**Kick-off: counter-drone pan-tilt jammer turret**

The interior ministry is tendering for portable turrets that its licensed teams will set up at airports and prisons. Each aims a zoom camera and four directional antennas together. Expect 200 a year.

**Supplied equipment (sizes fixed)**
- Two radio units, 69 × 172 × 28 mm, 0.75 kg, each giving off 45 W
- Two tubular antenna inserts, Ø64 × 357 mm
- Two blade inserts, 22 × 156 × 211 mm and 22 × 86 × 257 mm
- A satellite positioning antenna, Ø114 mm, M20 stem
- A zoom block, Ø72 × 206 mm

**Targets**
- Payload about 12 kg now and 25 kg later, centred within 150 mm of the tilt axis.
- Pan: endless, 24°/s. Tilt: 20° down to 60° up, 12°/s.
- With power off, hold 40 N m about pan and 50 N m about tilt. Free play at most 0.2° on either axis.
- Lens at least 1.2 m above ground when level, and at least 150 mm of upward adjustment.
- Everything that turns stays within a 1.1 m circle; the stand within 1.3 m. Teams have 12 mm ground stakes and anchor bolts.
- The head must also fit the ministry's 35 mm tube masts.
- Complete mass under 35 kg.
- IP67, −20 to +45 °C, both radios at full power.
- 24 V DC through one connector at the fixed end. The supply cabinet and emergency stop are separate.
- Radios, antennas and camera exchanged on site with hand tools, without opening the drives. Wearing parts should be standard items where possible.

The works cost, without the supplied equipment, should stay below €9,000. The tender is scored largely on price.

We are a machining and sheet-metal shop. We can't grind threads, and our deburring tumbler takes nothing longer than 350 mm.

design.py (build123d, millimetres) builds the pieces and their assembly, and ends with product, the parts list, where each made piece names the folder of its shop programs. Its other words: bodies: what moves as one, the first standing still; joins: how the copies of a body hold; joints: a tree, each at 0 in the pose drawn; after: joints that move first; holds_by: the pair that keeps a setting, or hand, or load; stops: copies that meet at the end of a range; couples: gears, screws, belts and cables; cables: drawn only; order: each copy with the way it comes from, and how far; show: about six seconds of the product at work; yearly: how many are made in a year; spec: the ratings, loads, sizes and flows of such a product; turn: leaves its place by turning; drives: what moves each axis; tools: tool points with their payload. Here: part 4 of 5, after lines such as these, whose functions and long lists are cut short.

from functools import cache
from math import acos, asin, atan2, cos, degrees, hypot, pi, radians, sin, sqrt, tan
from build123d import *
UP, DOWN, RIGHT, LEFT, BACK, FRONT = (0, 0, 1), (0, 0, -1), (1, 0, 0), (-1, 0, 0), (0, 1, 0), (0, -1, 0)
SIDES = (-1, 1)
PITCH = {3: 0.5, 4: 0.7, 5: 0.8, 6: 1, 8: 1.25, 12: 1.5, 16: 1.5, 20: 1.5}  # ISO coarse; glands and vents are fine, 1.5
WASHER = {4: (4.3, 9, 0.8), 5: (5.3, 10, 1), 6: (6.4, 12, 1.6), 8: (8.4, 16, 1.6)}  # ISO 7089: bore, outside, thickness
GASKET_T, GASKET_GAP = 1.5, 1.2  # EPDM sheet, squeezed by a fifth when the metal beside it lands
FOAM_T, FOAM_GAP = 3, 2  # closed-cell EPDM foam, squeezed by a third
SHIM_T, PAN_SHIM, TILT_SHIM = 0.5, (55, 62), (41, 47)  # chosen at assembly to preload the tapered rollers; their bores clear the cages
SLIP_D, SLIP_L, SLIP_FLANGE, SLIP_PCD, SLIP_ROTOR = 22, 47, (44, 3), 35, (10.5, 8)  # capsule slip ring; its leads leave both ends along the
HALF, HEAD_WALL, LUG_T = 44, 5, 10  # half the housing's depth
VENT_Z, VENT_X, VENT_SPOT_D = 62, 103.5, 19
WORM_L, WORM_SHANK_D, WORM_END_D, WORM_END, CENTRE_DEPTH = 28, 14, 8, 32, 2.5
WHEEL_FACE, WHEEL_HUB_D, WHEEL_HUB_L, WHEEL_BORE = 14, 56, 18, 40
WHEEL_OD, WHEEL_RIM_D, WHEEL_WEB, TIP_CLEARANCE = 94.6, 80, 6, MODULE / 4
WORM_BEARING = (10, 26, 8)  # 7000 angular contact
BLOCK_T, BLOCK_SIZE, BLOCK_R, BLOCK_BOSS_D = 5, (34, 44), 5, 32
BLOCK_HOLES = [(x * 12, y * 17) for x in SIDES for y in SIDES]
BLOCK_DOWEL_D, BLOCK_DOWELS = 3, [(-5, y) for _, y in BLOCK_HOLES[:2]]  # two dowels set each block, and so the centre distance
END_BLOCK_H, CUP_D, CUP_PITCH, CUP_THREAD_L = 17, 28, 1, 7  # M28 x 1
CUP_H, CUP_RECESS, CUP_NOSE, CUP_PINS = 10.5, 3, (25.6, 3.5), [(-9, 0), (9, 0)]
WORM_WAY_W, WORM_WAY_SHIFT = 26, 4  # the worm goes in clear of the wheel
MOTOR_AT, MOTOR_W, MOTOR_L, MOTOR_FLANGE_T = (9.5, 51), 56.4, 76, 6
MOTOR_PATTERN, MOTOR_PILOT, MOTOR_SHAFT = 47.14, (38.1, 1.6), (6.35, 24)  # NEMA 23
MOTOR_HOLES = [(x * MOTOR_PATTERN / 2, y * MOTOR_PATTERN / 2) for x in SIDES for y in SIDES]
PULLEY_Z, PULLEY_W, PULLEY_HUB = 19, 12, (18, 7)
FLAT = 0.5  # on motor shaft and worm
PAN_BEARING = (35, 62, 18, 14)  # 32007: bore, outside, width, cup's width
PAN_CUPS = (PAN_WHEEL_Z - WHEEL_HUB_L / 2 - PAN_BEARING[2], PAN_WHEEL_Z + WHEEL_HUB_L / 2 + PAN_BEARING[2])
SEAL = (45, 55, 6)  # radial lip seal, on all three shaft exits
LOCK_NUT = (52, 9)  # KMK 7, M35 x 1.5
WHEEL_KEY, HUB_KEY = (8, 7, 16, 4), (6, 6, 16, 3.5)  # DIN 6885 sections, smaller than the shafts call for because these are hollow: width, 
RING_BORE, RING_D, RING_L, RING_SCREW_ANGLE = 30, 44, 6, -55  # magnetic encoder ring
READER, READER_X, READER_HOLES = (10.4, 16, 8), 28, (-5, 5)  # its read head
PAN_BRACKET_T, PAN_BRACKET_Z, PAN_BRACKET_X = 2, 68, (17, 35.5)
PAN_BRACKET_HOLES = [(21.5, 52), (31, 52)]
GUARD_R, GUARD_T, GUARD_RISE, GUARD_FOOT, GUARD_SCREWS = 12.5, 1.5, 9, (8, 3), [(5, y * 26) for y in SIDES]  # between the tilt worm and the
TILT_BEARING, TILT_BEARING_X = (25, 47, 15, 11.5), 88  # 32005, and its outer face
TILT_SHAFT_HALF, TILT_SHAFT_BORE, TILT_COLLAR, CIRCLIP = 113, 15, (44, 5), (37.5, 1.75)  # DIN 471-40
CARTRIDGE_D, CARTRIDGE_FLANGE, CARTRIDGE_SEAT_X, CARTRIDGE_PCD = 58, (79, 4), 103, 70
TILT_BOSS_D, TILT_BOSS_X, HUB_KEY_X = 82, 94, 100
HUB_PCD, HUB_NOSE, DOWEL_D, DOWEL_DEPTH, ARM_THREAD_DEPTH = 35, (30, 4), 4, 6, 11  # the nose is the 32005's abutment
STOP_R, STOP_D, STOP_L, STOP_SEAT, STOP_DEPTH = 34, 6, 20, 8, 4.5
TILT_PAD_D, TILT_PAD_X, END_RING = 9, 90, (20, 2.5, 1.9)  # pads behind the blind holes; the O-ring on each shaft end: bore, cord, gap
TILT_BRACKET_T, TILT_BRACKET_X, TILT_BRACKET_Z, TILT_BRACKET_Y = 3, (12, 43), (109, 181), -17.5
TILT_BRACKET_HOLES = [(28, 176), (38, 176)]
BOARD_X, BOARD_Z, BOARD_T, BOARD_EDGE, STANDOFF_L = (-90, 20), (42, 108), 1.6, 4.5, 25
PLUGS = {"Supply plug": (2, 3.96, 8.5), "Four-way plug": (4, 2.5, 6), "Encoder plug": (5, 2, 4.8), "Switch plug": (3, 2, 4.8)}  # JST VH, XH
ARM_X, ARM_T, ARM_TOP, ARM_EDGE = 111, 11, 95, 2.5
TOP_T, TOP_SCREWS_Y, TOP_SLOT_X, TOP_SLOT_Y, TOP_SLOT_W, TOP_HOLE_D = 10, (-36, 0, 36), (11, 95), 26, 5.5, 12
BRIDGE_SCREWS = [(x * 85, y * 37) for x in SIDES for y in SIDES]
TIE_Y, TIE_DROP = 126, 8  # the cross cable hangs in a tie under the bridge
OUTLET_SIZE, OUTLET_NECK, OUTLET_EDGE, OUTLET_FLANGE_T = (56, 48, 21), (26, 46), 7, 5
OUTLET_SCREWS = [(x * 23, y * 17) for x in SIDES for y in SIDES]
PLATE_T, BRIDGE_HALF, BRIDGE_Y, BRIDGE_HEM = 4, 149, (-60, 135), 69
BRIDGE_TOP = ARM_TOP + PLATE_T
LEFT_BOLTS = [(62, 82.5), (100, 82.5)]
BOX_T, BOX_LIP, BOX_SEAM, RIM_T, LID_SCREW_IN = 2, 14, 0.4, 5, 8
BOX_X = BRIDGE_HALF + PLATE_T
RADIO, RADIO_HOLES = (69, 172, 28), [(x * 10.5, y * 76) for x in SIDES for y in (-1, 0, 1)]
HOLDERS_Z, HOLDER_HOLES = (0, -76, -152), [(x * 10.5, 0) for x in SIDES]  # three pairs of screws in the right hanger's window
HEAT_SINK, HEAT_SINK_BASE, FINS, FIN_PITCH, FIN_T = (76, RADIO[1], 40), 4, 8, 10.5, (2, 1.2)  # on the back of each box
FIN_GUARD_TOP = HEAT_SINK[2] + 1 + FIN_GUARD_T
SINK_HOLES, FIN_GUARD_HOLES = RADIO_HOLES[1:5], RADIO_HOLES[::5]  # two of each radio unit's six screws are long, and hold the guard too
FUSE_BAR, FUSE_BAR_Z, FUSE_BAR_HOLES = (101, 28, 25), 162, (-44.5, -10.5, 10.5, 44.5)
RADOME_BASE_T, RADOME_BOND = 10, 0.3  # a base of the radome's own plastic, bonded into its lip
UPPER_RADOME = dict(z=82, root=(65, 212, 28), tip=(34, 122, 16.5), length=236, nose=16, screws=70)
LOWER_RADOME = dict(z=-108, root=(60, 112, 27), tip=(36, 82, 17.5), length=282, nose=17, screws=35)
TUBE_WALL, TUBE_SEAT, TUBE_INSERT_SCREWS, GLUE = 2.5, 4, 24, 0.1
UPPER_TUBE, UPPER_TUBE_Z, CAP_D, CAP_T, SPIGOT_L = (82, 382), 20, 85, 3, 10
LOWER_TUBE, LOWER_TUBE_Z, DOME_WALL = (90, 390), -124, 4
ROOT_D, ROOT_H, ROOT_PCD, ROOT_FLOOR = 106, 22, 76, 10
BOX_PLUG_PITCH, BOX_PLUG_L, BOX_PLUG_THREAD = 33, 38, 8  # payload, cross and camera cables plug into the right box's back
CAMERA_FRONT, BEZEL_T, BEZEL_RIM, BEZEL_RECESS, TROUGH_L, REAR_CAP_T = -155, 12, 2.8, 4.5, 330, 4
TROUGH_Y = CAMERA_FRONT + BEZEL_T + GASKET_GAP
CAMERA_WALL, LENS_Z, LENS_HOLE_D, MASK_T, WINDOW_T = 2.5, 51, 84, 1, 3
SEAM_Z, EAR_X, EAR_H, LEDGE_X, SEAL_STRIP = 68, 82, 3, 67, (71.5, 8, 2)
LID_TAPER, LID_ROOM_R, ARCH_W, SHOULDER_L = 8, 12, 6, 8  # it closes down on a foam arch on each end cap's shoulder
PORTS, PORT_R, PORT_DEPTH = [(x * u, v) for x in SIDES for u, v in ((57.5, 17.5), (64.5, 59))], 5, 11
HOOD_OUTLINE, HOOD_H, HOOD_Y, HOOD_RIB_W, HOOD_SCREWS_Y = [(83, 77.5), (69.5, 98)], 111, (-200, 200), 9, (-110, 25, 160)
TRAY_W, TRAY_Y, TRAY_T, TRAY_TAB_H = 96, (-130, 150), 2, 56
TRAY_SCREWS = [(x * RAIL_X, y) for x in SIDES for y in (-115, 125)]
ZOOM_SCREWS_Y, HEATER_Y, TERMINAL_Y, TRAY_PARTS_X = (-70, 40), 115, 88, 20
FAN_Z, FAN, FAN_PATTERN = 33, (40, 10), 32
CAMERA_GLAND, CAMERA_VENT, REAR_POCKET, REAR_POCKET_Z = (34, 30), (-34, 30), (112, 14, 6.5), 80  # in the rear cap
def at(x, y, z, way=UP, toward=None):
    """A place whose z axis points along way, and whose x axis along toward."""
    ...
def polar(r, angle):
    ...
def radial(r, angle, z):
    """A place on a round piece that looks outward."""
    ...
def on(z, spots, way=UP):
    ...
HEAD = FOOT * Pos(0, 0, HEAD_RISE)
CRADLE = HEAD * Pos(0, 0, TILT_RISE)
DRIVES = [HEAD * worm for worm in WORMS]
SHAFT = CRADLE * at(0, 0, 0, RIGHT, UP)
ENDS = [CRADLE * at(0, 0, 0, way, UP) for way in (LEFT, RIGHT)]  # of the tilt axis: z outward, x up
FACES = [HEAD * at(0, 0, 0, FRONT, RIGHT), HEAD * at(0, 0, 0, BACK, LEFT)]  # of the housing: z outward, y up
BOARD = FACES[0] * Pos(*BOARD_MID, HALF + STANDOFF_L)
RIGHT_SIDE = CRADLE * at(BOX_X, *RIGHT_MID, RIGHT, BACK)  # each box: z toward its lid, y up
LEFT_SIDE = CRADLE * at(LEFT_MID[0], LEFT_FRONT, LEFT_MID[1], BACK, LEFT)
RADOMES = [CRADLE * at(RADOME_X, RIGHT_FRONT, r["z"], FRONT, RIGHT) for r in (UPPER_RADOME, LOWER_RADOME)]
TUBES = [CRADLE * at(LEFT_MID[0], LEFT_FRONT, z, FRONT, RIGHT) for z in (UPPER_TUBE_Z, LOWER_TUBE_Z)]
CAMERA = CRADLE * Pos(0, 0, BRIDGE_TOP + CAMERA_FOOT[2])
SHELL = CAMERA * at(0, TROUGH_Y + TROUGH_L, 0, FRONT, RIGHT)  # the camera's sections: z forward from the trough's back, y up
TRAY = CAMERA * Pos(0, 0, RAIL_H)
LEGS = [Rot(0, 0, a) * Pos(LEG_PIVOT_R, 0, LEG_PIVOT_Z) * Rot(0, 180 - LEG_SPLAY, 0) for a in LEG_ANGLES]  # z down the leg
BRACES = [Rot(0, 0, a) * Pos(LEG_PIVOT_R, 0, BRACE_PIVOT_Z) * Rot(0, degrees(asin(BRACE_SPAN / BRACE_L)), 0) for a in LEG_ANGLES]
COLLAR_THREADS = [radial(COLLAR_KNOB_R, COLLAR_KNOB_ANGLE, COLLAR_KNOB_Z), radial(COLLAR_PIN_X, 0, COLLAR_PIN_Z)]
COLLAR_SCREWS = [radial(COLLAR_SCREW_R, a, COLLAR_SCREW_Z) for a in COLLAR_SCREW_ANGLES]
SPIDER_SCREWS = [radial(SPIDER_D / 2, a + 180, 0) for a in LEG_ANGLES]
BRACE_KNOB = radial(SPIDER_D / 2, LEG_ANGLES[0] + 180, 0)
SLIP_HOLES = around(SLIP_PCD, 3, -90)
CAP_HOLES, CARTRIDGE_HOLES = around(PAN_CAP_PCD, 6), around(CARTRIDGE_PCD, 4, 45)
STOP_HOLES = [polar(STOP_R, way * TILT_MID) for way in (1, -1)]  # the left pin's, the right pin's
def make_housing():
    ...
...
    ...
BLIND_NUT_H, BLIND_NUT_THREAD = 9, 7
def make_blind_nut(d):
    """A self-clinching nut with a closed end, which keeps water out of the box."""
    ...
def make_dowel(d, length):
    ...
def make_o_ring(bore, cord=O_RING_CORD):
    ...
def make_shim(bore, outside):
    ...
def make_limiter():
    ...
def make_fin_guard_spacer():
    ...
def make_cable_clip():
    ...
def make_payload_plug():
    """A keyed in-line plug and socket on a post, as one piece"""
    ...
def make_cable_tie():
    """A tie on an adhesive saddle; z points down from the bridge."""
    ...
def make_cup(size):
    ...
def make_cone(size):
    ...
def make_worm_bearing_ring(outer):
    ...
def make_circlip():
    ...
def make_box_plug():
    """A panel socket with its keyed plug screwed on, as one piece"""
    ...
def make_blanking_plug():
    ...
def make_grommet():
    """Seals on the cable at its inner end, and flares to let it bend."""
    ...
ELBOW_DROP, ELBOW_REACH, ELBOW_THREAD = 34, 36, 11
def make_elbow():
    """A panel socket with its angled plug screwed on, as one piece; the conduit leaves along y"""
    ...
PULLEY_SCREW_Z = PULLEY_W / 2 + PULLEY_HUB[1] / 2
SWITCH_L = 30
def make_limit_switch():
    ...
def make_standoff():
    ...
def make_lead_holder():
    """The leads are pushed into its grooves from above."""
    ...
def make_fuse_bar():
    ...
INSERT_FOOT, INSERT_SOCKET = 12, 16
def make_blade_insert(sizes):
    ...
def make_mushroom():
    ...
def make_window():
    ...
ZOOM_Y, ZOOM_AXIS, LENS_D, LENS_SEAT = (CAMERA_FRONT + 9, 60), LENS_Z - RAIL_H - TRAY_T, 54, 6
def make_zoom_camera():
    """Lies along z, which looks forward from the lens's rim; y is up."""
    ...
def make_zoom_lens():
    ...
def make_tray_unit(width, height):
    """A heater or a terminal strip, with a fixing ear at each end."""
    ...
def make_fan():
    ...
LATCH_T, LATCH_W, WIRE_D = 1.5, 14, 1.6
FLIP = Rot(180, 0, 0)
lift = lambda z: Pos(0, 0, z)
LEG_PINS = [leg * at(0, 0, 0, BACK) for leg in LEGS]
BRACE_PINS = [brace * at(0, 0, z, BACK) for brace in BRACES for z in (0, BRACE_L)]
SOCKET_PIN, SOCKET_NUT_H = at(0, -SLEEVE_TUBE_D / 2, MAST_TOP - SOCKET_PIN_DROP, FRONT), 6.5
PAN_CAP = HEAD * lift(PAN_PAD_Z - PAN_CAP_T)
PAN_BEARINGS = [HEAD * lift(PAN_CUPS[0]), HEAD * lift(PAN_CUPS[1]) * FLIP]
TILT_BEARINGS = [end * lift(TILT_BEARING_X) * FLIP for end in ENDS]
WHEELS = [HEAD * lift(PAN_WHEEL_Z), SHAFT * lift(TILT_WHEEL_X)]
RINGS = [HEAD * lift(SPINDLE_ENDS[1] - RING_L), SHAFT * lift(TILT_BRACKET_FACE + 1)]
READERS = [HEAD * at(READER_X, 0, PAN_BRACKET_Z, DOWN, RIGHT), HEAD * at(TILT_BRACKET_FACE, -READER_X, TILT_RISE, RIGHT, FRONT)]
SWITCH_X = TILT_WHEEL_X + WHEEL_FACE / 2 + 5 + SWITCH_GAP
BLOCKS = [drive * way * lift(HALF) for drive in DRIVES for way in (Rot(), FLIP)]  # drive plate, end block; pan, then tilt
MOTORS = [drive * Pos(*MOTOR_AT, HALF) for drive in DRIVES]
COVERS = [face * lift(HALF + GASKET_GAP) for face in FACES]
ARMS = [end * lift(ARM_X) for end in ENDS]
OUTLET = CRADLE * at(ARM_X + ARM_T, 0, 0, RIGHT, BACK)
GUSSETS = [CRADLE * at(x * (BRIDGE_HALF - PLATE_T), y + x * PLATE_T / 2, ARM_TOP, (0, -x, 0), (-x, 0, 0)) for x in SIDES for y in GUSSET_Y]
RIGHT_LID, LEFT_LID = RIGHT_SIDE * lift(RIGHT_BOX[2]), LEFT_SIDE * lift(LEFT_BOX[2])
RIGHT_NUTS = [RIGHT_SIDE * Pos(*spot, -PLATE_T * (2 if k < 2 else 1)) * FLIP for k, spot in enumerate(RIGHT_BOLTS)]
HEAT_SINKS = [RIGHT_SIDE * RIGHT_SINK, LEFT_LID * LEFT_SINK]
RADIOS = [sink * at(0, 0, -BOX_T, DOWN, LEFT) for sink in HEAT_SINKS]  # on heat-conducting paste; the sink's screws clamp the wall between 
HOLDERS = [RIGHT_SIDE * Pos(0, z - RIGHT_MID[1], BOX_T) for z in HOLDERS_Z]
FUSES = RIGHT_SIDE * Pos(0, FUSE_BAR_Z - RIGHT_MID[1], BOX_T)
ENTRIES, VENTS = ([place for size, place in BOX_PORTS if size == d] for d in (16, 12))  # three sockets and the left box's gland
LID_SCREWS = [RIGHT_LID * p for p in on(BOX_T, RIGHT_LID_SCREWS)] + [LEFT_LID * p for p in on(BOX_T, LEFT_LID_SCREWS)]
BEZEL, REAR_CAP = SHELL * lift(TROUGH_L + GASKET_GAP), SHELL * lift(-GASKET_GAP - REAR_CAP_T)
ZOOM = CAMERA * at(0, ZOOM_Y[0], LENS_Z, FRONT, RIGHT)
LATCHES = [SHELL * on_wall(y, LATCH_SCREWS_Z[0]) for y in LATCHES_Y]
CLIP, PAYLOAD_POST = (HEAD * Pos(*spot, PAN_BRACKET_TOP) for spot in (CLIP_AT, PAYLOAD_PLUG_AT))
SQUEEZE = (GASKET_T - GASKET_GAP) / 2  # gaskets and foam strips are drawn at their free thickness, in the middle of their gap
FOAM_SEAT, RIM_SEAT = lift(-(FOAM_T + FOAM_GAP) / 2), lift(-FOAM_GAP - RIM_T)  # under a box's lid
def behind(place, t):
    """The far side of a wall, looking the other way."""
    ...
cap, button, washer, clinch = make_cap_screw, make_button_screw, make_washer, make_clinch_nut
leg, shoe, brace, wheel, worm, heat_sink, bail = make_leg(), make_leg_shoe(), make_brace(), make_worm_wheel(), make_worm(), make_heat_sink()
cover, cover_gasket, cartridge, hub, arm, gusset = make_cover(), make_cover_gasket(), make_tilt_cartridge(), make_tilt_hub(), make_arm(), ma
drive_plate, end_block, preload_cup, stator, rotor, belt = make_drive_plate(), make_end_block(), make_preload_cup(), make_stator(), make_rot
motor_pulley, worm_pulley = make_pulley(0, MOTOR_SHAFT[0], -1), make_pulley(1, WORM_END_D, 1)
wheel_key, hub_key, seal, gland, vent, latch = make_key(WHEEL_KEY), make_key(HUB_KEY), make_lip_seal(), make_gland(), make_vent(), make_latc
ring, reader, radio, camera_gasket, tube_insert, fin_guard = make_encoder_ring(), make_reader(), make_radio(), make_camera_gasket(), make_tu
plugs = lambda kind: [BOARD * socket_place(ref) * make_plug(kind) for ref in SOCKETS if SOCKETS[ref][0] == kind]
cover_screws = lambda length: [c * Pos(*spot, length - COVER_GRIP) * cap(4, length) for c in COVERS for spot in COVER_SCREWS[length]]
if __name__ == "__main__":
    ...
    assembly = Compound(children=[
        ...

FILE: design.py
        *[p * make_cone(PAN_BEARING) for p in PAN_BEARINGS],  # Pan cone
        *[p * make_cup(PAN_BEARING) for p in PAN_BEARINGS],  # Pan cup
        HEAD * lift(PAN_CUPS[0] - SHIM_T) * make_shim(*PAN_SHIM),  # Pan shim-1
        *[p * wheel for p in WHEELS],  # Worm wheel
        HEAD * make_housing(),  # Housing-1
        HEAD * at(-VENT_X, 0, VENT_Z, LEFT) * vent,  # Vent-1
        PAN_CAP * make_pan_cap(),  # Pan cap-1
        PAN_CAP * lift(PAN_RING_Z) * make_o_ring(59.5),  # Pan O-ring-1
        *[PAN_CAP * p * make_sunk_screw(4, 12) for p in on(0, CAP_HOLES, DOWN)],  # Pan cap screw
        PAN_CAP * lift(SEAL[2]) * FLIP * seal,  # Lip seal-1
        *[end * lift(CARTRIDGE_FACE - SEAL[2]) * seal for end in ENDS],  # Lip seal
        *[p * ring for p in RINGS],  # Encoder ring
        *[p * radial(RING_BORE / 2 + 6, RING_SCREW_ANGLE, RING_L / 2) * make_set_screw(3, 6) for p in RINGS],  # Ring screw
        *[p * reader for p in READERS],  # Read head

        *[behind(p * Pos(0, y), t) * cap(3, 8) for p, t in zip(READERS, (PAN_BRACKET_T, TILT_BRACKET_T)) for y in READER_HOLES],  # Read head screw
        HEAD * make_pan_sensor_bracket(),  # Pan sensor bracket-1
        CLIP * make_cable_clip(),  # Cable clip-1
        PAYLOAD_POST * make_payload_plug(),  # Payload plug-1
        *[behind(p, PAN_BRACKET_T) * cap(3, 8) for p in (CLIP, PAYLOAD_POST)],  # Clip screw
        HEAD * make_worm_guard(),  # Worm guard-1
        *[HEAD * p * button(3, 10) for p in on(PAN_BRACKET_TOP + GUARD_FOOT[1], GUARD_SCREWS)],  # Guard screw
        *[HEAD * p * make_nut(3, 5.5, 2.4, 1.6) for p in on(PAN_BRACKET_Z, GUARD_SCREWS, DOWN)],  # Guard nut
        *[HEAD * at(x, HALF + PAN_BRACKET_T, z, BACK) * cap(3, 8) for x, z in PAN_BRACKET_HOLES],  # Pan bracket screw
        HEAD * make_tilt_sensor_bracket(),  # Tilt sensor bracket-1
        *[HEAD * at(x, -HALF - TILT_BRACKET_T, z, FRONT) * button(4, 10) for x, z in TILT_BRACKET_HOLES],  # Tilt bracket screw
        *[HEAD * at(SWITCH_X, y, z, RIGHT) * make_limit_switch() for y, z in SWITCHES],  # Limit switch
        *[HEAD * at(TILT_BRACKET_FACE, y, z, RIGHT) * make_nut(8, 13, 4) for y, z in SWITCHES],  # Switch nut
        *[WHEELS[1] * p * cap(5, 12) for p in FLAGS],  # Limit flag
        SHAFT * make_tilt_shaft(),  # Tilt shaft-1
        SHAFT * lift(WHEEL_SIDES[0] - CIRCLIP[1] - 0.03) * make_circlip(),  # Circlip-1
        *[end * radial(TILT_BEARING[0] / 2 - HUB_KEY[3], 0, HUB_KEY_X) * hub_key for end in ENDS],  # Hub key
        *[p * make_cone(TILT_BEARING) for p in TILT_BEARINGS],  # Tilt cone
        *[p * make_cup(TILT_BEARING) for p in TILT_BEARINGS],  # Tilt cup
        *[end * lift(TILT_BEARING_X) * make_shim(*TILT_SHIM) for end in ENDS],  # Tilt shim
        *[end * cartridge for end in ENDS],  # Tilt cartridge
        *[end * lift(CARTRIDGE_RING_X) * make_o_ring(55.5) for end in ENDS],  # Tilt O-ring
        *[end * p * button(4, 10) for end in ENDS for p in on(CARTRIDGE_FACE, CARTRIDGE_HOLES)],  # Cartridge screw
        *[end * Pos(*spot, CARTRIDGE_SEAT_X - STOP_SEAT) * make_dowel(STOP_D, STOP_L) for end, spot in zip(ENDS, STOP_HOLES)],  # Stop pin
        *[end * hub for end in ENDS],  # Tilt hub
        *[end * Pos(*HUB_DOWEL, ARM_X - DOWEL_DEPTH) * make_dowel(DOWEL_D, 10) for end in ENDS],  # Hub dowel
        *[drive * worm for drive in DRIVES],  # Worm
        *[p * make_worm_bearing_ring(False) for p in BLOCKS],  # Worm bearing inner
        *[p * make_worm_bearing_ring(True) for p in BLOCKS],  # Worm bearing outer
        *[p * drive_plate for p in BLOCKS[::2]],  # Drive plate
        *[p * end_block for p in BLOCKS[1::2]],  # End block
        *[p * lift(WORM_BEARING[2]) * preload_cup for p in BLOCKS[1::2]],  # Preload cup
        *[p * Pos(*spot, -DOWEL_DEPTH) * make_dowel(BLOCK_DOWEL_D, 10) for p in BLOCKS for spot in BLOCK_DOWELS],  # Block dowel
        *[p * Pos(*spot, BLOCK_T) * washer(4) for p in BLOCKS for spot in BLOCK_HOLES],  # Block washer
        *[p * Pos(*spot, BLOCK_T + WASHER[4][2]) * cap(4, 16) for p in BLOCKS for spot in BLOCK_HOLES],  # Block screw
        *[p * stator for p in MOTORS],  # Motor
        *[p * rotor for p in MOTORS],  # Motor rotor
        *[p * Pos(*spot, BLOCK_T) * washer(4) for p in MOTORS for spot in MOTOR_HOLES],  # Motor washer
        *[p * Pos(*spot, BLOCK_T + WASHER[4][2]) * cap(4, 12) for p in MOTORS for spot in MOTOR_HOLES],  # Motor screw
        *[p * lift(PULLEY_Z) * motor_pulley for p in MOTORS],  # Motor pulley
        *[p * lift(PULLEY_Z) * worm_pulley for p in BLOCKS[::2]],  # Worm pulley
        *[p * radial(MOTOR_SHAFT[0] / 2 - FLAT + 6, 0, PULLEY_Z - PULLEY_SCREW_Z) * make_set_screw(4, 6) for p in MOTORS],  # Pulley screw
        *[p * radial(WORM_END_D / 2 - FLAT + 6, 0, PULLEY_Z + PULLEY_SCREW_Z) * make_set_screw(4, 6) for p in BLOCKS[::2]],  # Pulley screw
        *[p * lift(PULLEY_Z) * belt for p in BLOCKS[::2]],  # Belt
        *[BOARD * p * make_standoff() for p in on(-STANDOFF_L, BOARD_SCREWS)],  # Standoff
        BOARD * make_controller(),  # Controller-1
        *[BOARD * p * button(3, 6) for p in on(BOARD_T, BOARD_SCREWS)],  # Board screw
        *plugs("Supply plug"),  # Supply plug
        *plugs("Four-way plug"),  # Four-way plug
        *plugs("Encoder plug"),  # Encoder plug
        *plugs("Switch plug"),  # Switch plug
        *[face * lift(HALF - SQUEEZE) * cover_gasket for face in FACES],  # Cover gasket
        *[p * cover for p in COVERS],  # Cover
        *cover_screws(16),  # Cover top screw
        *cover_screws(40),  # Cover side screw
        *cover_screws(30),  # Cover bottom screw
        *[end * lift(TILT_SHAFT_HALF + END_RING[2] / 2) * make_o_ring(*END_RING[:2]) for end in ENDS],  # End O-ring
        *[p * arm for p in ARMS],  # Arm
        *[p * q * cap(5, 20) for p in ARMS for q in on(ARM_T, HUB_HOLES)],  # Hub screw
        ARMS[0] * lift(ARM_T) * make_blanking_plug(),  # Blanking plug-1
        ARMS[1] * lift(ARM_T) * make_grommet(),  # Grommet-1
        CRADLE * lift(ARM_TOP - TOP_T) * make_top_plate(),  # Top plate-1
        *[p * q * button(5, 20) for p in ARMS for q in on(ARM_T, ARM_SCREWS)],  # Arm screw
        OUTLET * make_cable_outlet(),  # Cable outlet-1
        *[OUTLET * p * cap(3, 12) for p in on(OUTLET_FLANGE_T, OUTLET_SCREWS)],  # Outlet screw
        CRADLE * at(ARM_X + ARM_T + OUTLET_SIZE[2] / 2, 0, -OUTLET_NECK[1], DOWN, LEFT) * make_elbow(),  # Conduit elbow-1
        CRADLE * make_bridge(),  # Bridge-1
        *[p * gusset for p in GUSSETS],  # Gusset
        *[CRADLE * p * button(5, 12) for p in on(BRIDGE_TOP, BRIDGE_SCREWS)],  # Bridge screw
        CRADLE * at(0, TIE_Y, ARM_TOP, DOWN, RIGHT) * make_cable_tie(),  # Cable tie-1
        RIGHT_SIDE * lift(-PLATE_T) * make_right_hanger(),  # Right hanger-1
        RIGHT_SIDE * make_right_box(),  # Right box-1
        *[RIGHT_SIDE * p * cap(5, 20) for p in on(BOX_T, RIGHT_BOLTS[:2])],  # Right bridge bolt
        *[RIGHT_SIDE * p * cap(5, 16) for p in on(BOX_T, RIGHT_BOLTS[2:])],  # Right hanger bolt
        *[p * washer(5) for p in RIGHT_NUTS],  # Hanger washer
        *[p * lift(WASHER[5][2]) * make_nut(5, 8, 4.7, 1.5) for p in RIGHT_NUTS],  # Hanger nut
        RIGHT_LID * RIM_SEAT * make_right_rim(),  # Right rim-1
        RIGHT_LID * FOAM_SEAT * make_right_gasket(),  # Right gasket-1
        RIGHT_LID * make_right_lid(),  # Right lid-1
        *[p * cap(3, 8) for p in LID_SCREWS],  # Lid screw
        *[p * radio for p in RADIOS],  # Radio unit
        *[p * make_lead_holder() for p in HOLDERS],  # Radio lead holder
        *[behind(p * Pos(*spot), BOX_T) * button(4, 8) for p in HOLDERS for spot in HOLDER_HOLES],  # Radio screw
        *[p * heat_sink for p in HEAT_SINKS],  # Heat sink
        *[p * q * cap(4, 12) for p in HEAT_SINKS for q in on(HEAT_SINK_BASE, SINK_HOLES)],  # Heat sink screw
        *[p * q * make_fin_guard_spacer() for p in HEAT_SINKS for q in on(HEAT_SINK_BASE, FIN_GUARD_HOLES)],  # Fin guard spacer
        *[p * fin_guard for p in HEAT_SINKS],  # Fin guard
        *[p * q * cap(4, 50) for p in HEAT_SINKS for q in on(FIN_GUARD_TOP, FIN_GUARD_HOLES)],  # Fin guard screw
        FUSES * make_fuse_bar(),  # Fuse bar-1
        *[behind(FUSES * Pos(x, 0), BOX_T) * button(4, 8) for x in FUSE_BAR_HOLES],  # Fuse bar screw
        *[p * make_box_plug() for p in ENTRIES[:3]],  # Box plug
        *[p * gland for p in (ENTRIES[3], REAR_CAP * at(*CAMERA_GLAND, 0, DOWN))],  # Gland
        *[behind(p, BOX_T) * make_nut(16, 19, 4) for p in ENTRIES],  # Gland nut
        *[p * vent for p in (*VENTS, REAR_CAP * at(*CAMERA_VENT, 0, DOWN))],  # Vent
        *[behind(p, BOX_T) * make_nut(12, 15, 4) for p in VENTS],  # Vent nut
        RADOMES[0] * make_upper_radome_base(),  # Upper radome base-1
        RADOMES[1] * make_lower_radome_base(),  # Lower radome base-1
        RADOMES[0] * lift(RADOME_BASE_T) * make_blade_insert(UPPER_RADOME),  # Upper blade insert-1
        RADOMES[1] * lift(RADOME_BASE_T) * make_blade_insert(LOWER_RADOME),  # Lower blade insert-1
        *[RIGHT_SIDE * behind(right_wall(-1, z), BOX_T) * cap(5, 20) for z in INSERT_SCREWS_Z],  # Long insert screw
        RADOMES[0] * lift(FOAM_GAP) * make_upper_radome(),  # Upper radome-1
        RADOMES[1] * lift(FOAM_GAP) * make_lower_radome(),  # Lower radome-1
        RADOMES[0] * lift(FOAM_GAP) * FOAM_SEAT * make_upper_radome_gasket(),  # Upper radome gasket-1
        RADOMES[1] * lift(FOAM_GAP) * FOAM_SEAT * make_lower_radome_gasket(),  # Lower radome gasket-1
        CRADLE * make_left_hanger(),  # Left hanger-1
        *[CRADLE * at(-BOX_X, y, z, LEFT) * clinch(5) for y, z in LEFT_BOLTS],  # Left nut
        *[CRADLE * at(PLATE_T - BRIDGE_HALF, y, z, RIGHT) * cap(5, 12) for y, z in LEFT_BOLTS],  # Left bridge bolt
        LEFT_SIDE * make_left_box(),  # Left box-1
        LEFT_LID * RIM_SEAT * make_left_rim(),  # Left rim-1
        *[LEFT_SIDE * p * make_blind_nut(5) for p in LEFT_HANGER_NUTS],  # Blind nut
        *[LEFT_SIDE * behind(p, BOX_T + PLATE_T) * washer(5) for p in LEFT_HANGER_NUTS],  # Slot washer
        *[LEFT_SIDE * behind(p, BOX_T + PLATE_T + WASHER[5][2]) * button(5, 12) for p in LEFT_HANGER_NUTS],  # Slot screw
        LEFT_LID * FOAM_SEAT * make_left_gasket(),  # Left gasket-1
        LEFT_LID * make_left_lid(),  # Left lid-1
        LEFT_SIDE * MUSHROOM * make_mushroom(),  # Mushroom antenna-1
        LEFT_SIDE * behind(MUSHROOM, BOX_T) * make_nut(20, 24, 5),  # Mushroom nut-1
        *[p * lift(FOAM_GAP) * FOAM_SEAT * make_tube_gasket() for p in TUBES],  # Tube gasket
        TUBES[0] * make_tube_flange(),  # Tube flange-1
        *[LEFT_SIDE * p * make_blind_nut(4) for p in on(BOX_T, LEFT_FLANGE_NUTS)],  # Flange nut
        *[TUBES[0] * p * button(4, 10) for p in on(TUBE_SEAT, FLANGE_HOLES)],  # Flange screw
        TUBES[1] * make_root_collar(),  # Root collar-1
        *[LEFT_SIDE * p * button(4, 10) for p in on(BOX_T, LEFT_ROOT_SCREWS)],  # Root screw
        *[p * lift(z) * tube_insert for p, z in zip(TUBES, (TUBE_SEAT, ROOT_FLOOR))],  # Tube insert
        *[LEFT_SIDE * p * cap(5, 16) for p in on(BOX_T, LEFT_INSERT_SCREWS[:2])],  # Insert screw
        *[LEFT_SIDE * p * cap(5, 20) for p in on(BOX_T, LEFT_INSERT_SCREWS[2:])],  # Long insert screw
        TUBES[0] * lift(TUBE_SEAT) * make_upper_tube(),  # Upper tube-1
        TUBES[0] * lift(TUBE_SEAT + UPPER_TUBE[1]) * make_tube_cap(),  # Tube cap-1
        TUBES[1] * lift(ROOT_FLOOR) * make_lower_tube(),  # Lower tube-1
        TUBES[1] * lift(ROOT_FLOOR + LOWER_TUBE[1]) * make_tube_dome(),  # Tube dome-1
        CRADLE * lift(BRIDGE_TOP) * make_camera_foot(),  # Camera foot-1
        *[CAMERA * p * button(5, 25) for p in on(0, CAMERA_BOLTS)],  # Camera bolt
        *[CRADLE * p * washer(5) for p in on(ARM_TOP - TOP_T, CAMERA_BOLTS, DOWN)],  # Camera washer
        *[CRADLE * p * make_nut(5, 8, 4.7) for p in on(ARM_TOP - TOP_T - WASHER[5][2], CAMERA_BOLTS, DOWN)],  # Camera nut
        SHELL * make_camera_trough(),  # Camera trough-1
        *[SHELL * p * washer(4) for p in TROUGH_HOLES],  # Trough washer
        *[SHELL * p * lift(WASHER[4][2]) * cap(4, 8) for p in TROUGH_HOLES],  # Trough screw
        *[SHELL * lift(z - SQUEEZE) * camera_gasket for z in (TROUGH_L, -GASKET_GAP)],  # Camera gasket
        *[SHELL * p * make_limiter() for p in TROUGH_PORTS],  # Limiter
        BEZEL * make_camera_bezel(),  # Camera bezel-1
        *[BEZEL * p * button(4, 16) for p in on(BEZEL_FLOOR - BEZEL_SINK, PORTS)],  # Bezel screw
        BEZEL * lift(BEZEL_FLOOR) * make_window_mask(),  # Window mask-1
        BEZEL * lift(BEZEL_FLOOR + MASK_T) * make_window(),  # Window-1
        REAR_CAP * make_camera_rear_cap(),  # Camera rear cap-1
        *[REAR_CAP * p * button(4, 12) for p in on(0, PORTS, DOWN)],  # Rear cap screw
        *[CAMERA * Pos(x * SEAL_STRIP[0], TROUGH_Y + TROUGH_L / 2, SEAM_Z + (GASKET_GAP - SEAL_STRIP[2]) / 2) * make_lid_seal() for x in SIDES],  # Lid seal
        *[SHELL * lift(z) * make_arch_seal() for z in (TROUGH_L - ARCH_W, 0)],  # Arch seal
        SHELL * make_camera_lid(),  # Camera lid-1
        *[p * latch for p in LATCHES],  # Latch
        *[p * bail for p in LATCHES],  # Latch bail
        *[SHELL * p * lift(LATCH_T) * button(3, 6) for p in LATCH_SCREWS],  # Latch screw
        SHELL * make_camera_hood(),  # Camera hood-1
        *[SHELL * p * button(3, 6) for p in hood_screws(HOOD_H)],  # Hood screw
        TRAY * make_camera_tray(),  # Camera tray-1
        *[TRAY * p * cap(3, 6) for p in on(TRAY_T, TRAY_SCREWS)],  # Tray screw
        ZOOM * make_zoom_camera(),  # Zoom camera-1
        ZOOM * make_zoom_lens(),  # Zoom lens-1
        *[TRAY * at(0, y, 0, DOWN) * button(5, 8) for y in ZOOM_SCREWS_Y],  # Zoom screw
        TRAY * Pos(0, HEATER_Y, TRAY_T) * make_tray_unit(24, 14),  # Heater-1
        TRAY * Pos(0, TERMINAL_Y, TRAY_T) * make_tray_unit(14, 14),  # Terminal strip-1
        *[TRAY * p * clinch(3) for p in TRAY_NUTS],  # Tray nut
        *[TRAY * p * cap(3, 8) for p in on(TRAY_T + 3, TRAY_THREADS)],  # Heater screw
        TRAY * FAN_SEAT * make_fan(),  # Fan-1
        *[TRAY * FAN_SEAT * p * cap(3, 16) for p in on(FAN[1], FAN_HOLES)],  # Fan screw
    ])


def copies(piece, first, last=None):
    """The names of copies first to last, or of the first so many."""
    return [f"{piece}-{k}" for k in (range(first, last + 1) if last else range(1, first + 1))]


def spot(place, *offset):
    return [round(v, 3) for v in (place * Pos(*offset)).position]


def heading(place, way=UP, length=1):
    return [round(length * (b - a), 4) for a, b in zip(place.position, (place * Pos(*way)).position)]


def made(piece, material, finish, **more):
    return {piece: {"folder": piece.lower().replace(" ", "_"), "material": material, "finish": finish, **more}}


def bought(piece, name, finish="stainless steel", **more):
    return {piece: {"bought": name, "finish": finish, **more}}


def thread(d, start, end, male=False, pitch=None):
    return {"male": male, "d": d, "pitch": pitch or PITCH[d], "from": list(start), "to": list(end)}


def threads_at(spots, d, z0, z1):
    return [thread(d, (*p, z0), (*p, z1)) for p in spots]


def stud(d, length, pitch=None):
    return [thread(d, (0, 0, 0), (0, 0, -length), True, pitch)]


def set_thread(d, r0, r1, angle, z):
    return [thread(d, (*polar(r0, angle), z), (*polar(r1, angle), z))]


ALU, SHEET, CASTING, EXTRUDED, STEEL = "aluminium 6061-T6", "aluminium 5052-H32", "aluminium A356", "aluminium 6063-T6", "mild steel S235"
HEAD_PAINT, BOX_PAINT, WHITE, BLACK = "#c6cab6 paint", "#b4bcbc paint", "#e4e4de paint", "black paint"

# Screws and preload cups are set with threadlocker, unless a nut with a nylon insert holds them.
FASTENERS = {
    "ISO4762 M3x6": ["Tray screw"], "ISO4762 M3x8": ["Read head screw", "Pan bracket screw", "Clip screw", "Lid screw", "Heater screw"], "ISO4762 M3x12": ["Outlet screw"], "ISO4762 M3x16": ["Fan screw"],
    "ISO4762 M4x8": ["Trough screw"], "ISO4762 M4x12": ["Motor screw", "Heat sink screw"], "ISO4762 M4x16": ["Block screw", "Cover top screw"],
    "ISO4762 M4x30": ["Cover bottom screw"], "ISO4762 M4x40": ["Cover side screw"],
    "ISO4762 M5x12": ["Left bridge bolt"], "ISO4762 M5x16": ["Right hanger bolt", "Insert screw"], "ISO4762 M5x20": ["Hub screw", "Long insert screw", "Right bridge bolt"],
    "ISO4762 M6x25": ["Collar clamp screw"], "ISO4762 M6x40": ["Socket clamp screw"],
    "ISO7380 M3x6": ["Slip ring screw", "Latch screw", "Board screw", "Hood screw"], "ISO7380 M3x10": ["Guard screw"], "ISO7380 M4x6": ["Mast collar screw"],
    "ISO7380 M4x8": ["Radio screw", "Fuse bar screw"], "ISO7380 M4x10": ["Tilt bracket screw", "Cartridge screw", "Flange screw", "Root screw"],
    "ISO7380 M4x12": ["Post screw", "Rear cap screw"], "ISO7380 M4x16": ["Bezel screw"], "ISO7380 M5x8": ["Zoom screw"],
    "ISO7380 M5x10": ["Leg collar screw"], "ISO7380 M5x12": ["Bridge screw", "Slot screw"], "ISO7380 M5x20": ["Arm screw"], "ISO7380 M5x25": ["Camera bolt"],
    "ISO10642 M3x10": ["Base lid screw"], "ISO10642 M4x12": ["Pan cap screw"], "ISO4026 M3x6": ["Ring screw"], "ISO4026 M4x6": ["Pulley screw"],
    "ISO4017 M6x40": ["Brace bolt"], "ISO4017 M6x50": ["Leg bolt", "Stop bolt"], "ISO4017 M8x35": ["Foot bolt"],
    "ISO4032 M5": ["Camera nut"], "ISO10511 M3": ["Guard nut"], "ISO7040 M5": ["Hanger nut"], "ISO7040 M6": ["Stand nut"], "ISO7040 M8": ["Foot nut"], "ISO4035 M8x1": ["Switch nut"],
    "ISO7089 M4": ["Block washer", "Motor washer"], "ISO7089 M5": ["Hanger washer", "Slot washer", "Camera washer"], "ISO7089 M8": ["Foot washer"],
    "CLINCH M3": ["Tray nut"], "CLINCH M5": ["Left nut"], "ISO2338 3x10": ["Block dowel"], "ISO2338 4x10": ["Hub dowel"],
}
STEPPER, SLIP = "stepper motor NEMA 23 x 76, 1.9 N m, 2.8 A, 3.6 mH, 24 V, with tapped flange", "capsule slip ring 22 mm, 24 ways of 2 A, with Ethernet pairs"
PAN_ROLLER, TILT_ROLLER, WORM_BALL = "tapered roller bearing 32007, 35 x 62 x 18", "tapered roller bearing 32005, 25 x 47 x 15", "angular contact ball bearing 7000, 10 x 26 x 8"
ZOOM_BLOCK, DRAW_LATCH = "zoom camera block 24 V 8 W", "draw latch with wire bail"
PIECES = {
    **{piece: {"bought": name, "finish": "stainless steel"} for name, pieces in FASTENERS.items() for piece in pieces},
    **{k: v for piece in ("Outer tube", "Leg", "Leg shoe", "Brace", "Mast", "Socket", "Socket lug", "Adapter plate") for k, v in made(piece, STEEL, BLACK).items()},
    **{k: v for piece in ("Leg collar", "Brace collar", "Mast collar") for k, v in made(piece, ALU, BLACK).items()},
    **{k: v for piece in ("Foot", "Housing", "Cover") for k, v in made(piece, CASTING, HEAD_PAINT).items()},
    **{k: v for piece in ("Arm", "Top plate", "Cable outlet", "Tilt cartridge") for k, v in made(piece, ALU, HEAD_PAINT).items()},
    **{k: v for piece in ("Pan cap", "Tilt hub", "Drive plate") for k, v in made(piece, ALU, "aluminium").items()},
    **{k: v for piece in ("Base lid", "Slip ring bracket", "Pan sensor bracket", "Tilt sensor bracket", "Camera tray") for k, v in made(piece, SHEET, "aluminium").items()},
    **{k: v for piece in ("Bridge", "Gusset", "Right hanger", "Left hanger", "Right box", "Right rim", "Right lid", "Left box", "Left rim", "Left lid", "Fin guard") for k, v in made(piece, SHEET, BOX_PAINT).items()},
    **{k: v for piece in ("Base gasket", "Cover gasket", "Camera gasket") for k, v in made(piece, "rubber EPDM", "black rubber").items()},
    **{k: v for piece in ("Right gasket", "Left gasket", "Lid seal", "Arch seal") for k, v in made(piece, "foam", "black rubber").items()},  # closed-cell EPDM
    **{k: v for piece in ("Upper radome gasket", "Lower radome gasket", "Tube gasket") for k, v in made(piece, "foam", "#b8935a plastic").items()},  # closed-cell silicone
    **{k: v for piece in ("Camera trough", "Camera lid", "Camera hood") for k, v in made(piece, EXTRUDED, WHITE).items()},
    **{k: v for piece in ("Camera bezel", "Camera rear cap", "Tube flange", "Root collar") for k, v in made(piece, ALU, WHITE).items()},
    **made("Camera foot", SHEET, WHITE),
    **{k: v for piece in ("Upper tube", "Lower tube") for k, v in made(piece, "PVC", "#deded2 plastic").items()},
    **{k: v for piece in ("Tube cap", "Tube dome", "Lower radome", "Upper radome base", "Lower radome base") for k, v in made(piece, "ASA", "#e6e3dc plastic").items()},
    **made("Upper radome", "ASA", "#dedbc4 plastic"),
    **made("Window mask", SHEET, BLACK),
    **made("Pan spindle", "alloy steel 42CrMo4", "steel"),
    **made("Tilt shaft", "alloy steel 42CrMo4", "steel"),
    **made("Seal sleeve", "stainless steel 303", "stainless steel"),
    **made("Worm", "stainless steel 420", "stainless steel"),
    **made("Rotor tube", "rubber NBR", "black rubber"),
    **made("Worm guard", "PA12", "grey plastic"),
    **made("End block", ALU, "aluminium", threads=[thread(CUP_D, (0, 0, END_BLOCK_H), (0, 0, END_BLOCK_H - CUP_THREAD_L), pitch=CUP_PITCH)]),
    **made("Preload cup", "stainless steel 303", "stainless steel", threads=[thread(CUP_D, (0, 0, CUP_NOSE[1]), (0, 0, CUP_H), True, CUP_PITCH)]),
    **made("Controller", "FR4", "green"),
    **bought("Worm wheel", "throated worm wheel, module 1.5, 60 teeth, centres 55, bore 40 with keyway, tapped 2 x M5", "bronze", material="phosphor bronze",
             threads=threads_at([tuple(p.position)[:2] for p in FLAGS], 5, WHEEL_FACE / 2, WHEEL_FACE / 2 - WHEEL_WEB)),
    **bought("Heat sink", "extruded heat sink 76 x 40, cut to 172 and drilled", "aluminium", material=EXTRUDED),
    **bought("Sleeve O-ring", "ORING 42.5x1.5", "black rubber"),
    **bought("Pan O-ring", "ORING 59.5x1.5", "black rubber"),
    **bought("Tilt O-ring", "ORING 55.5x1.5", "black rubber"),
    **bought("End O-ring", "ORING 20x2.5", "black rubber"),
    **bought("Limit flag", "ISO4762 M5x12", "zinc steel"),
    **bought("Stop pin", "hardened dowel pin ISO 8734 6 x 20", material="stainless steel 420"),
    **{k: v for piece, (bore, outside) in (("Pan shim", PAN_SHIM), ("Tilt shim", TILT_SHIM)) for k, v in bought(piece, f"bearing shim ring {bore} x {outside} x {SHIM_T}", "steel", material="steel DC01").items()},
    **bought("Limiter", "spacer 4.3 x 7 x 1.2", material="stainless steel 304"),
    **bought("Fin guard spacer", "spacer 4.3 x 7 x 37", material="stainless steel 304"),
    **bought("Fin guard screw", "socket head cap screw M4 x 50", material="stainless steel 304", threads=stud(4, 50)),
    **bought("Trough washer", "bonded sealing washer M4, stainless steel with EPDM lip", material="stainless steel 304"),
    **bought("Blind nut", "self-clinching blind nut M5, closed end", material="stainless steel 304", threads=threads_at([(0, 0)], 5, -0.9, BLIND_NUT_THREAD)),
    **bought("Flange nut", "self-clinching blind nut M4, closed end", material="stainless steel 304", threads=threads_at([(0, 0)], 4, -0.9, BLIND_NUT_THREAD)),
    **bought("Socket nut", "hexagon weld nut DIN 929 M8", BLACK, material=STEEL, threads=threads_at([(0, 0)], 8, 0, SOCKET_NUT_H)),
    **bought("Cable clip", "stand-off clip for 6 mm cable, tapped M3", "white plastic", grams=1, threads=threads_at([(0, 0)], 3, 0, 8)),
    **bought("Cable tie", "cable tie on an adhesive saddle", "black plastic", material="PA6"),
    **bought("Payload plug", "in-line plug and socket 13 mm, 4 pins of 8 A and two data pairs, on a post tapped M3", "black plastic", grams=10, threads=threads_at([(0, 0)], 3, 0, 8)),

    **bought("Box plug", "panel socket M16 x 1.5 with straight plug, 4 pins of 8 A and two data pairs, IP67", "black plastic", grams=25, threads=stud(16, BOX_PLUG_THREAD)),
    **bought("Grommet", "screw-in sealing grommet M16 x 1.5 for 6 mm cable", "black plastic", grams=2, threads=stud(16, 7)),
    **bought("Gland", "GLAND M16", "black plastic"),
    **bought("Tube plug", "ribbed rubber plug for tube 25 x 1.5", "black rubber", material="rubber"),
    **bought("Brace knob", "star knob screw M8 x 16", "black plastic", grams=20, threads=stud(8, 16)),
    **bought("Pin knob", "star knob screw M8 x 50", "black plastic", grams=28, threads=stud(8, 50)),
    **bought("Socket knob", "star knob screw M8 x 20", "black plastic", grams=17, threads=stud(8, 20)),
    **bought("Clamp knob", "wing knob screw M8 x 16", "black plastic", grams=25, threads=stud(8, 16)),
    **bought("Connector", "circular panel socket size 23 for 24 V supply and data, M20 x 1.5 thread, 17 pins of 8 A, IP67", grams=45, threads=stud(20, 10)),  # takes an angled plug, which stays inside the boxes' sweep
    **bought("Slip ring", SLIP, "black plastic", grams=45, threads=threads_at(SLIP_HOLES, 3, 0, SLIP_FLANGE[1])),
    **bought("Slip ring rotor", SLIP, "black plastic", grams=15),
    **bought("Key", "parallel key DIN 6885 A 8 x 7 x 16", "steel", material="steel C45"),
    **bought("Foot key", "parallel key DIN 6885 B 8 x 7 x 12", "steel", material="steel C45"),
    **bought("Hub key", "parallel key DIN 6885 A 6 x 6 x 16", "steel", material="steel C45"),
    **bought("Lock nut", "bearing lock nut KMK 7, M35 x 1.5, self-locking", "steel", grams=80, threads=[thread(PAN_BEARING[0], (0, 0, 0), (0, 0, LOCK_NUT[1]), pitch=1.5)]),
    **bought("Circlip", "circlip DIN 471 40 x 1.75", "blackened steel", material="spring steel", flexible=True),
    **bought("Pan cone", PAN_ROLLER, "steel", grams=145),
    **bought("Pan cup", PAN_ROLLER, "steel", grams=80),
    **bought("Tilt cone", TILT_ROLLER, "steel", grams=70),
    **bought("Tilt cup", TILT_ROLLER, "steel", grams=42),
    **bought("Worm bearing inner", WORM_BALL, "steel", grams=6),
    **bought("Worm bearing outer", WORM_BALL, "steel", grams=13),
    **bought("Lip seal", "radial shaft seal 45 x 55 x 6", "black rubber", material="rubber NBR", grams=7),
    **bought("Vent", "membrane vent M12 x 1.5", "#b4bcbc plastic", grams=3, threads=stud(12, 7)),
    **bought("Blanking plug", "blanking plug M16 x 1.5 with seal", "#c6cab6 plastic", grams=3, threads=stud(16, 8)),
    **bought("Conduit elbow", "panel socket M16 x 1.5 with angled plug for conduit, 4 pins of 8 A and two data pairs, IP67", "black plastic", grams=35, threads=stud(16, ELBOW_THREAD)),
    **{k: v for piece, d, h in (("Vent nut", 12, 4), ("Gland nut", 16, 4), ("Mushroom nut", 20, 5)) for k, v in bought(piece, f"gland lock nut M{d} x 1.5", material="brass C360", threads=threads_at([(0, 0)], d, 0, h)).items()},
    **bought("Encoder ring", "magnetic ring for absolute encoder, 30 x 44", "steel", grams=30, threads=set_thread(3, RING_D / 2, RING_BORE / 2, RING_SCREW_ANGLE, RING_L / 2)),
    **bought("Read head", "absolute encoder read head, 17 bit, SPI, 5 V", "black plastic", grams=5, threads=threads_at([(0, y) for y in READER_HOLES], 3, 0, READER[2] - 1)),
    **bought("Limit switch", "inductive proximity sensor M8 x 1, range 2 mm, NPN, 24 V", grams=12, threads=[thread(8, (0, 0, 0), (0, 0, SWITCH_L), True, 1)]),
    **bought("Motor", STEPPER, "black paint", grams=1000, threads=threads_at(MOTOR_HOLES, 4, 0, -MOTOR_FLANGE_T)),
    **bought("Motor rotor", STEPPER, "steel", grams=24),
    **bought("Motor pulley", "timing pulley 3GT, 16 teeth, bore 6.35", "aluminium", grams=9, threads=set_thread(4, PULLEY_HUB[0] / 2, MOTOR_SHAFT[0] / 2, 0, -PULLEY_SCREW_Z)),
    **bought("Worm pulley", "timing pulley 3GT, 32 teeth, bore 8, without flanges", "aluminium", grams=24, threads=set_thread(4, PULLEY_HUB[0] / 2, WORM_END_D / 2, 0, PULLEY_SCREW_Z)),
    **bought("Belt", "timing belt 177-3GT-9", "black rubber", material="rubber CR", grams=4),
    **bought("Standoff", "hexagon spacer M3 x 25, male and female", "brass", material="brass C360", threads=stud(3, 6) + threads_at([(0, 0)], 3, STANDOFF_L, STANDOFF_L - 8)),
    **{k: v for piece, series in zip(PLUGS, ("VH, 10 A", "XH, 3 A", "PH, 2 A", "PH, 2 A")) for k, v in bought(piece, f"{PLUGS[piece][0]}-way plug and socket JST {series}", "white plastic", grams=1).items()},
    **bought("Radio unit", "sealed two-channel radio unit 24 V 60 W with thermal cut-back", "aluminium", grams=750, threads=threads_at(RADIO_HOLES, 4, 0, 8)),
    **bought("Radio lead holder", "push-in twin cable holder for 3 and 4 mm, with two M4 inserts", "black plastic", grams=4, threads=threads_at(HOLDER_HOLES, 4, 0, 8)),
    **bought("Fuse bar", "fused distribution block 24 V, four ways, with Ethernet feed-through", "black plastic", grams=80, threads=threads_at([(x, 0) for x in FUSE_BAR_HOLES], 4, 0, 8)),
    **{k: v for piece, r, grams in (("Upper blade insert", UPPER_RADOME, 220), ("Lower blade insert", LOWER_RADOME, 160)) for k, v in bought(piece, f"sealed directional antenna insert, {r['length'] - 25} long", "aluminium", grams=grams, threads=threads_at([(0, way * r["screws"]) for way in SIDES], 5, 0, INSERT_FOOT - 1)).items()},
    **bought("Tube insert", "sealed directional antenna insert, tubular", "aluminium", grams=220, threads=threads_at(TUBE_INSERT_HOLES, 5, 0, INSERT_FOOT - 1)),
    **bought("Mushroom antenna", "satellite positioning antenna, M20 stem", "#e6e1d6 plastic", grams=260, threads=stud(20, 10)),
    **bought("Window", "toughened glass window 3 mm, cut to shape", "clear", material="glass"),
    **bought("Zoom camera", ZOOM_BLOCK, "#202428 plastic", grams=700, threads=[thread(5, (0, -ZOOM_AXIS, ZOOM_Y[0] - y), (0, 8 - ZOOM_AXIS, ZOOM_Y[0] - y)) for y in ZOOM_SCREWS_Y]),
    **bought("Zoom lens", ZOOM_BLOCK, "#101c28 plastic", material="glass", grams=30),
    **bought("Heater", "PTC heater 24 V 10 W with thermostat and thermal fuse", "aluminium", grams=25),
    **bought("Terminal strip", "terminal strip, six ways", "green plastic", grams=12),
    **bought("Fan", "fan 40 x 10, 24 V 1 W", "black plastic", grams=15),
    **bought("Latch", DRAW_LATCH, grams=10),
    **bought("Latch bail", DRAW_LATCH, grams=2),
}

HEAD_BODY = [
    "Housing-1", "Vent-1", "Pan cap-1", "Pan shim-1", "Pan O-ring-1", "Slip ring rotor-1", "Rotor tube-1", "Pan sensor bracket-1", "Cable clip-1", "Payload plug-1", "Worm guard-1",
    "Tilt sensor bracket-1", "Controller-1", "Supply plug-1",
    *[name for piece in ("Pan cup", "Tilt cup", "Tilt shim", "Tilt cartridge", "Tilt O-ring", "Stop pin", "Read head", "Pan bracket screw", "Tilt bracket screw", "Limit switch", "Switch nut", "Drive plate", "End block",
                         "Preload cup", "Motor", "Belt", "Cover", "Cover gasket", "Encoder plug", "Switch plug", "Clip screw", "Guard screw", "Guard nut") for name in copies(piece, 2)],
    *[name for piece, count in {"Pan cap screw": 6, "Lip seal": 3, "Read head screw": 4, "Cartridge screw": 8, "Worm bearing outer": 4, "Block dowel": 8, "Block washer": 16, "Block screw": 16, "Motor washer": 8, "Motor screw": 8,
                                "Standoff": 4, "Board screw": 4, "Four-way plug": 3, "Cover top screw": 6, "Cover side screw": 4, "Cover bottom screw": 4}.items() for name in copies(piece, count)],
]


def put(names, way=None, travel=60, **more):
    return {"put": [names] if isinstance(names, str) else names, **({"from": list(way), "travel": travel} if way else {}), **more}


def group(name, steps, way=None, travel=60, **more):
    return [{"group": name, "steps": steps}, put("@" + name, way, travel, **more)]


def each(names, places, travel=60):
    """One step a copy, each coming along its own z axis."""
    return [put(name, heading(place), travel) for name, place in zip(names, places)]


def through_mouth(names, places, box, clear):
    """Into a box by its mouth, then across to the place, which is met along its z axis."""
    steps = []
    for name, place in zip(names, places):
        x, y, _ = (box.inverse() * place * lift(clear)).position
        steps.append(put(name, path=[heading(place, UP, clear), heading(box, (-x, -y / 8, 0)), heading(box, UP, 120)]))
    return steps


def drive_steps(k):
    """The worm is laid in clear of the wheel and pushed into mesh; its blocks go on their dowels from both ends."""
    n, drive = k + 1, DRIVES[k]
    out, back, aside = heading(drive), heading(drive, DOWN), heading(drive, RIGHT)
    bearing = lambda j: [f"Worm bearing inner-{j}", f"Worm bearing outer-{j}"]
    fours = lambda piece, j: copies(piece, 4 * j - 3, 4 * j)
    return [
        put(copies("Block dowel", 4 * n - 3, 4 * n - 2), out), put(copies("Block dowel", 4 * n - 1, 4 * n), back),
        put(f"Worm-{n}", path=[heading(drive, RIGHT, WORM_WAY_SHIFT - 0.5), heading(drive, UP, 150)]),
        put(bearing(2 * n - 1), out),
        *group(f"motor {n}", [
            put(f"Drive plate-{n}"), put([f"Motor-{n}", f"Motor rotor-{n}"], back), put(fours("Motor washer", n), out), put(fours("Motor screw", n), out),
            put(f"Motor pulley-{n}", out), put(f"Pulley screw-{n}", aside),
        ], out, 100),
        put(fours("Block washer", 2 * n - 1), out), put(fours("Block screw", 2 * n - 1), out),
        put(bearing(2 * n), back), put(f"End block-{n}", back), put(fours("Block washer", 2 * n), back), put(fours("Block screw", 2 * n), back), put(f"Preload cup-{n}", back),
        put(f"Belt-{n}", in_place="wound"),  # hung loose on the motor's pulley; the worm's pulley slides into it while the motor is slack
        put(f"Worm pulley-{n}", out), put(f"Pulley screw-{n + 2}", aside),
    ]


def tilt_end_steps(n, way):
    return [
        put([f"Tilt cone-{n}", f"Tilt cup-{n}"], way),
        *group(f"cartridge {n}", [put(f"Tilt cartridge-{n}"), put(f"Lip seal-{n + 1}", way), put(f"Stop pin-{n}", way), put([f"Tilt O-ring-{n}", f"Tilt shim-{n}"], [-v for v in way])], way),
        put(copies("Cartridge screw", 4 * n - 3, 4 * n), way), put(f"Hub key-{n}", path=[[0, 0, 4], [60 * v for v in way]]),
        *group(f"hub {n}", [put(f"Tilt hub-{n}"), put(f"Hub dowel-{n}", way)], way),
    ]


STAND_STEPS = [
    put("Outer tube-1"), put("Leg collar-1", UP, 140), *each(copies("Leg collar screw", 3), SPIDER_SCREWS), put("Brace collar-1", DOWN), put("Stop bolt-1", RIGHT), put("Stand nut-10", LEFT),
    *[step for n, leg in enumerate(LEGS, 1) for step in group(f"leg {n}", [put(f"Leg-{n}"), put(f"Leg shoe-{n}", DOWN), put(f"Tube plug-{n}", heading(leg, DOWN))], heading(leg))],
    *each(copies("Leg bolt", 3), LEG_PINS),
    *each(copies("Brace", 6), [p * at(0, 0, 0, way) for p in BRACES for way in (BACK, FRONT)], 20), *each(copies("Brace bolt", 6), BRACE_PINS, 45),
    *each(copies("Stand nut", 9), [p * FLIP for p in LEG_PINS + BRACE_PINS], 15), *each(["Brace knob-1"], [BRACE_KNOB]),
    put("Mast collar-1", UP), *each(copies("Mast collar screw", 2), COLLAR_SCREWS),
    put("Mast-1", UP, 280), put("Pin knob-1", RIGHT), put(copies("Collar clamp screw", 2), RIGHT), *each(["Clamp knob-1"], COLLAR_THREADS),
    *group("adapter", [put("Adapter plate-1"), put("Socket-1", DOWN), put(copies("Socket lug", 2), BACK), put("Socket nut-1", FRONT)], UP, 80),
    put("Socket knob-1", FRONT), put("Socket clamp screw-1", RIGHT), put("Stand nut-11", LEFT),
]
HEAD_STEPS = [
    put("Housing-1"), put("Vent-1", LEFT), put(["Pan cone-2", "Pan cup-2"], DOWN, 80), put("Worm wheel-1", path=[[0, 0, -0.5], [0, -110, 0]]),
    *group("spindle", [put("Pan spindle-1"), put("Key-1", RIGHT)], DOWN, 90), put(["Pan cone-1", "Pan cup-1"], DOWN), put("Pan shim-1", DOWN),
    *group("pan cap", [put("Pan cap-1"), put("Lip seal-1", DOWN), put("Pan O-ring-1", UP)], DOWN), put(copies("Pan cap screw", 6), DOWN),
    *group("sleeve", [put("Seal sleeve-1"), put("Sleeve O-ring-1", DOWN)], DOWN), put("Foot key-1", RIGHT), put("Foot-1", DOWN), put("Lock nut-1", DOWN), put("Connector-1", BACK),
    put("Encoder ring-1", path=[[0, 0, 50], [0, -90, 0]]), *each(["Ring screw-1"], [radial(0, RING_SCREW_ANGLE, 0)]),
    *group("tilt wheel", [put("Worm wheel-2"), put(copies("Limit flag", 2), RIGHT)], FRONT, 110),
    *group("tilt shaft", [put("Tilt shaft-1"), put("Key-2", UP), put("Encoder ring-2", RIGHT, 110), *each(["Ring screw-2"], [SHAFT * radial(0, RING_SCREW_ANGLE, 0)])], RIGHT, 240),
    put("Circlip-1", LEFT, 110), *tilt_end_steps(1, LEFT), *tilt_end_steps(2, RIGHT), *drive_steps(1),
    *group("pan sensor", [
        put("Pan sensor bracket-1"), put("Read head-1", DOWN), put(copies("Read head screw", 2), UP), put(["Cable clip-1", "Payload plug-1"], UP), put(copies("Clip screw", 2), DOWN),
        put("Worm guard-1", UP), put(copies("Guard screw", 2), UP), put(copies("Guard nut", 2), DOWN),
    ], path=[[38, 0, 0], [0, 90, 0]]), put(copies("Pan bracket screw", 2), BACK),
    *group("slip ring", [put("Slip ring bracket-1"), put(["Slip ring-1", "Slip ring rotor-1"], UP), put(copies("Slip ring screw", 3), DOWN), put("Rotor tube-1", UP)], DOWN, 140),
    put(copies("Post screw", 2), DOWN), put("Base gasket-1", DOWN), put("Base lid-1", DOWN), put(copies("Base lid screw", 6), DOWN), *drive_steps(0),
    *group("tilt sensors", [
        put("Tilt sensor bracket-1"), put("Read head-2", RIGHT), put(copies("Read head screw", 3, 4), LEFT), put(copies("Limit switch", 2), LEFT), put(copies("Switch nut", 2), RIGHT),
    ], FRONT), put(copies("Tilt bracket screw", 2), FRONT),
    put(copies("Standoff", 4), FRONT),
    *group("board", [put("Controller-1"), put(["Supply plug-1", *copies("Four-way plug", 3), *copies("Encoder plug", 2), *copies("Switch plug", 2)], FRONT)], FRONT), put(copies("Board screw", 4), FRONT),
]
COVER_STEPS = [
    step for n, way in ((1, FRONT), (2, BACK)) for step in (
        put(f"Cover gasket-{n}", way), put(f"Cover-{n}", way),
        put([*copies("Cover top screw", 3 * n - 2, 3 * n), *copies("Cover side screw", 2 * n - 1, 2 * n), *copies("Cover bottom screw", 2 * n - 1, 2 * n)], way),
    )
]
YOKE_STEPS = [
    *group("left arm", [put("Arm-1"), put("End O-ring-1", RIGHT), put("Blanking plug-1", LEFT)], LEFT), put(copies("Hub screw", 6), LEFT),
    *group("right arm", [put("Arm-2"), put("End O-ring-2", LEFT), put("Grommet-1", RIGHT)], RIGHT), put(copies("Hub screw", 7, 12), RIGHT),
    put("Top plate-1", UP), put(copies("Arm screw", 3), LEFT), put(copies("Arm screw", 4, 6), RIGHT),
    *group("outlet", [put("Cable outlet-1"), put("Conduit elbow-1", DOWN)], RIGHT), put(copies("Outlet screw", 4), RIGHT),
    *group("bridge", [put("Bridge-1"), put(copies("Gusset", 4), DOWN), put("Cable tie-1", DOWN)], UP), put(copies("Bridge screw", 4), UP),
    put("Camera foot-1", UP), put(copies("Camera bolt", 4), UP), put(copies("Camera washer", 4), path=[[0, 0, -9], [0, -120, 0]]), put(copies("Camera nut", 4), path=[[0, 0, -7], [0, -120, 0]]),
]
LEFT_STEPS = [
    put("Left box-1"), *through_mouth(copies("Blind nut", 4), [LEFT_SIDE * p for p in LEFT_HANGER_NUTS], LEFT_SIDE, 2),  # clinch nuts are pressed into the flat blank, before folding and welding
    put(copies("Flange nut", 8), BACK, 110), put("Left rim-1", BACK),
    put(copies("Tube gasket", 2), FRONT),
    *group("upper tube antenna", [put("Tube flange-1"), put("Tube insert-1", FRONT), put("Upper tube-1", FRONT, 400), put("Tube cap-1", FRONT)], FRONT),
    *group("lower tube antenna", [put("Root collar-1"), put("Tube insert-2", FRONT), put("Lower tube-1", FRONT, 400), put("Tube dome-1", FRONT)], FRONT),
    put(copies("Flange screw", 8), FRONT), put(copies("Root screw", 4), BACK, 110), put(copies("Insert screw", 2) + copies("Long insert screw", 5, 6), BACK, 120),
    put("Mushroom antenna-1", UP), *through_mouth(["Mushroom nut-1"], [LEFT_SIDE * behind(MUSHROOM, BOX_T)], LEFT_SIDE, 10),
    put("Left gasket-1", BACK),
    *group("left lid", [
        put("Left lid-1"), put(["Gland-1", "Vent-3"], BACK), put(["Gland nut-4", "Vent nut-2"], FRONT), put("Heat sink-2", BACK), put("Radio unit-2", FRONT), put(copies("Heat sink screw", 5, 8), BACK),
        put(copies("Fin guard spacer", 3, 4), BACK), put("Fin guard-2", BACK), put(copies("Fin guard screw", 3, 4), BACK),
    ], BACK), put(copies("Lid screw", 11, 18), BACK),
    *group("left hanger", [put("Left hanger-1"), put(copies("Left nut", 2), LEFT)], RIGHT), put(copies("Slot washer", 4), RIGHT), put(copies("Slot screw", 4), RIGHT),
]
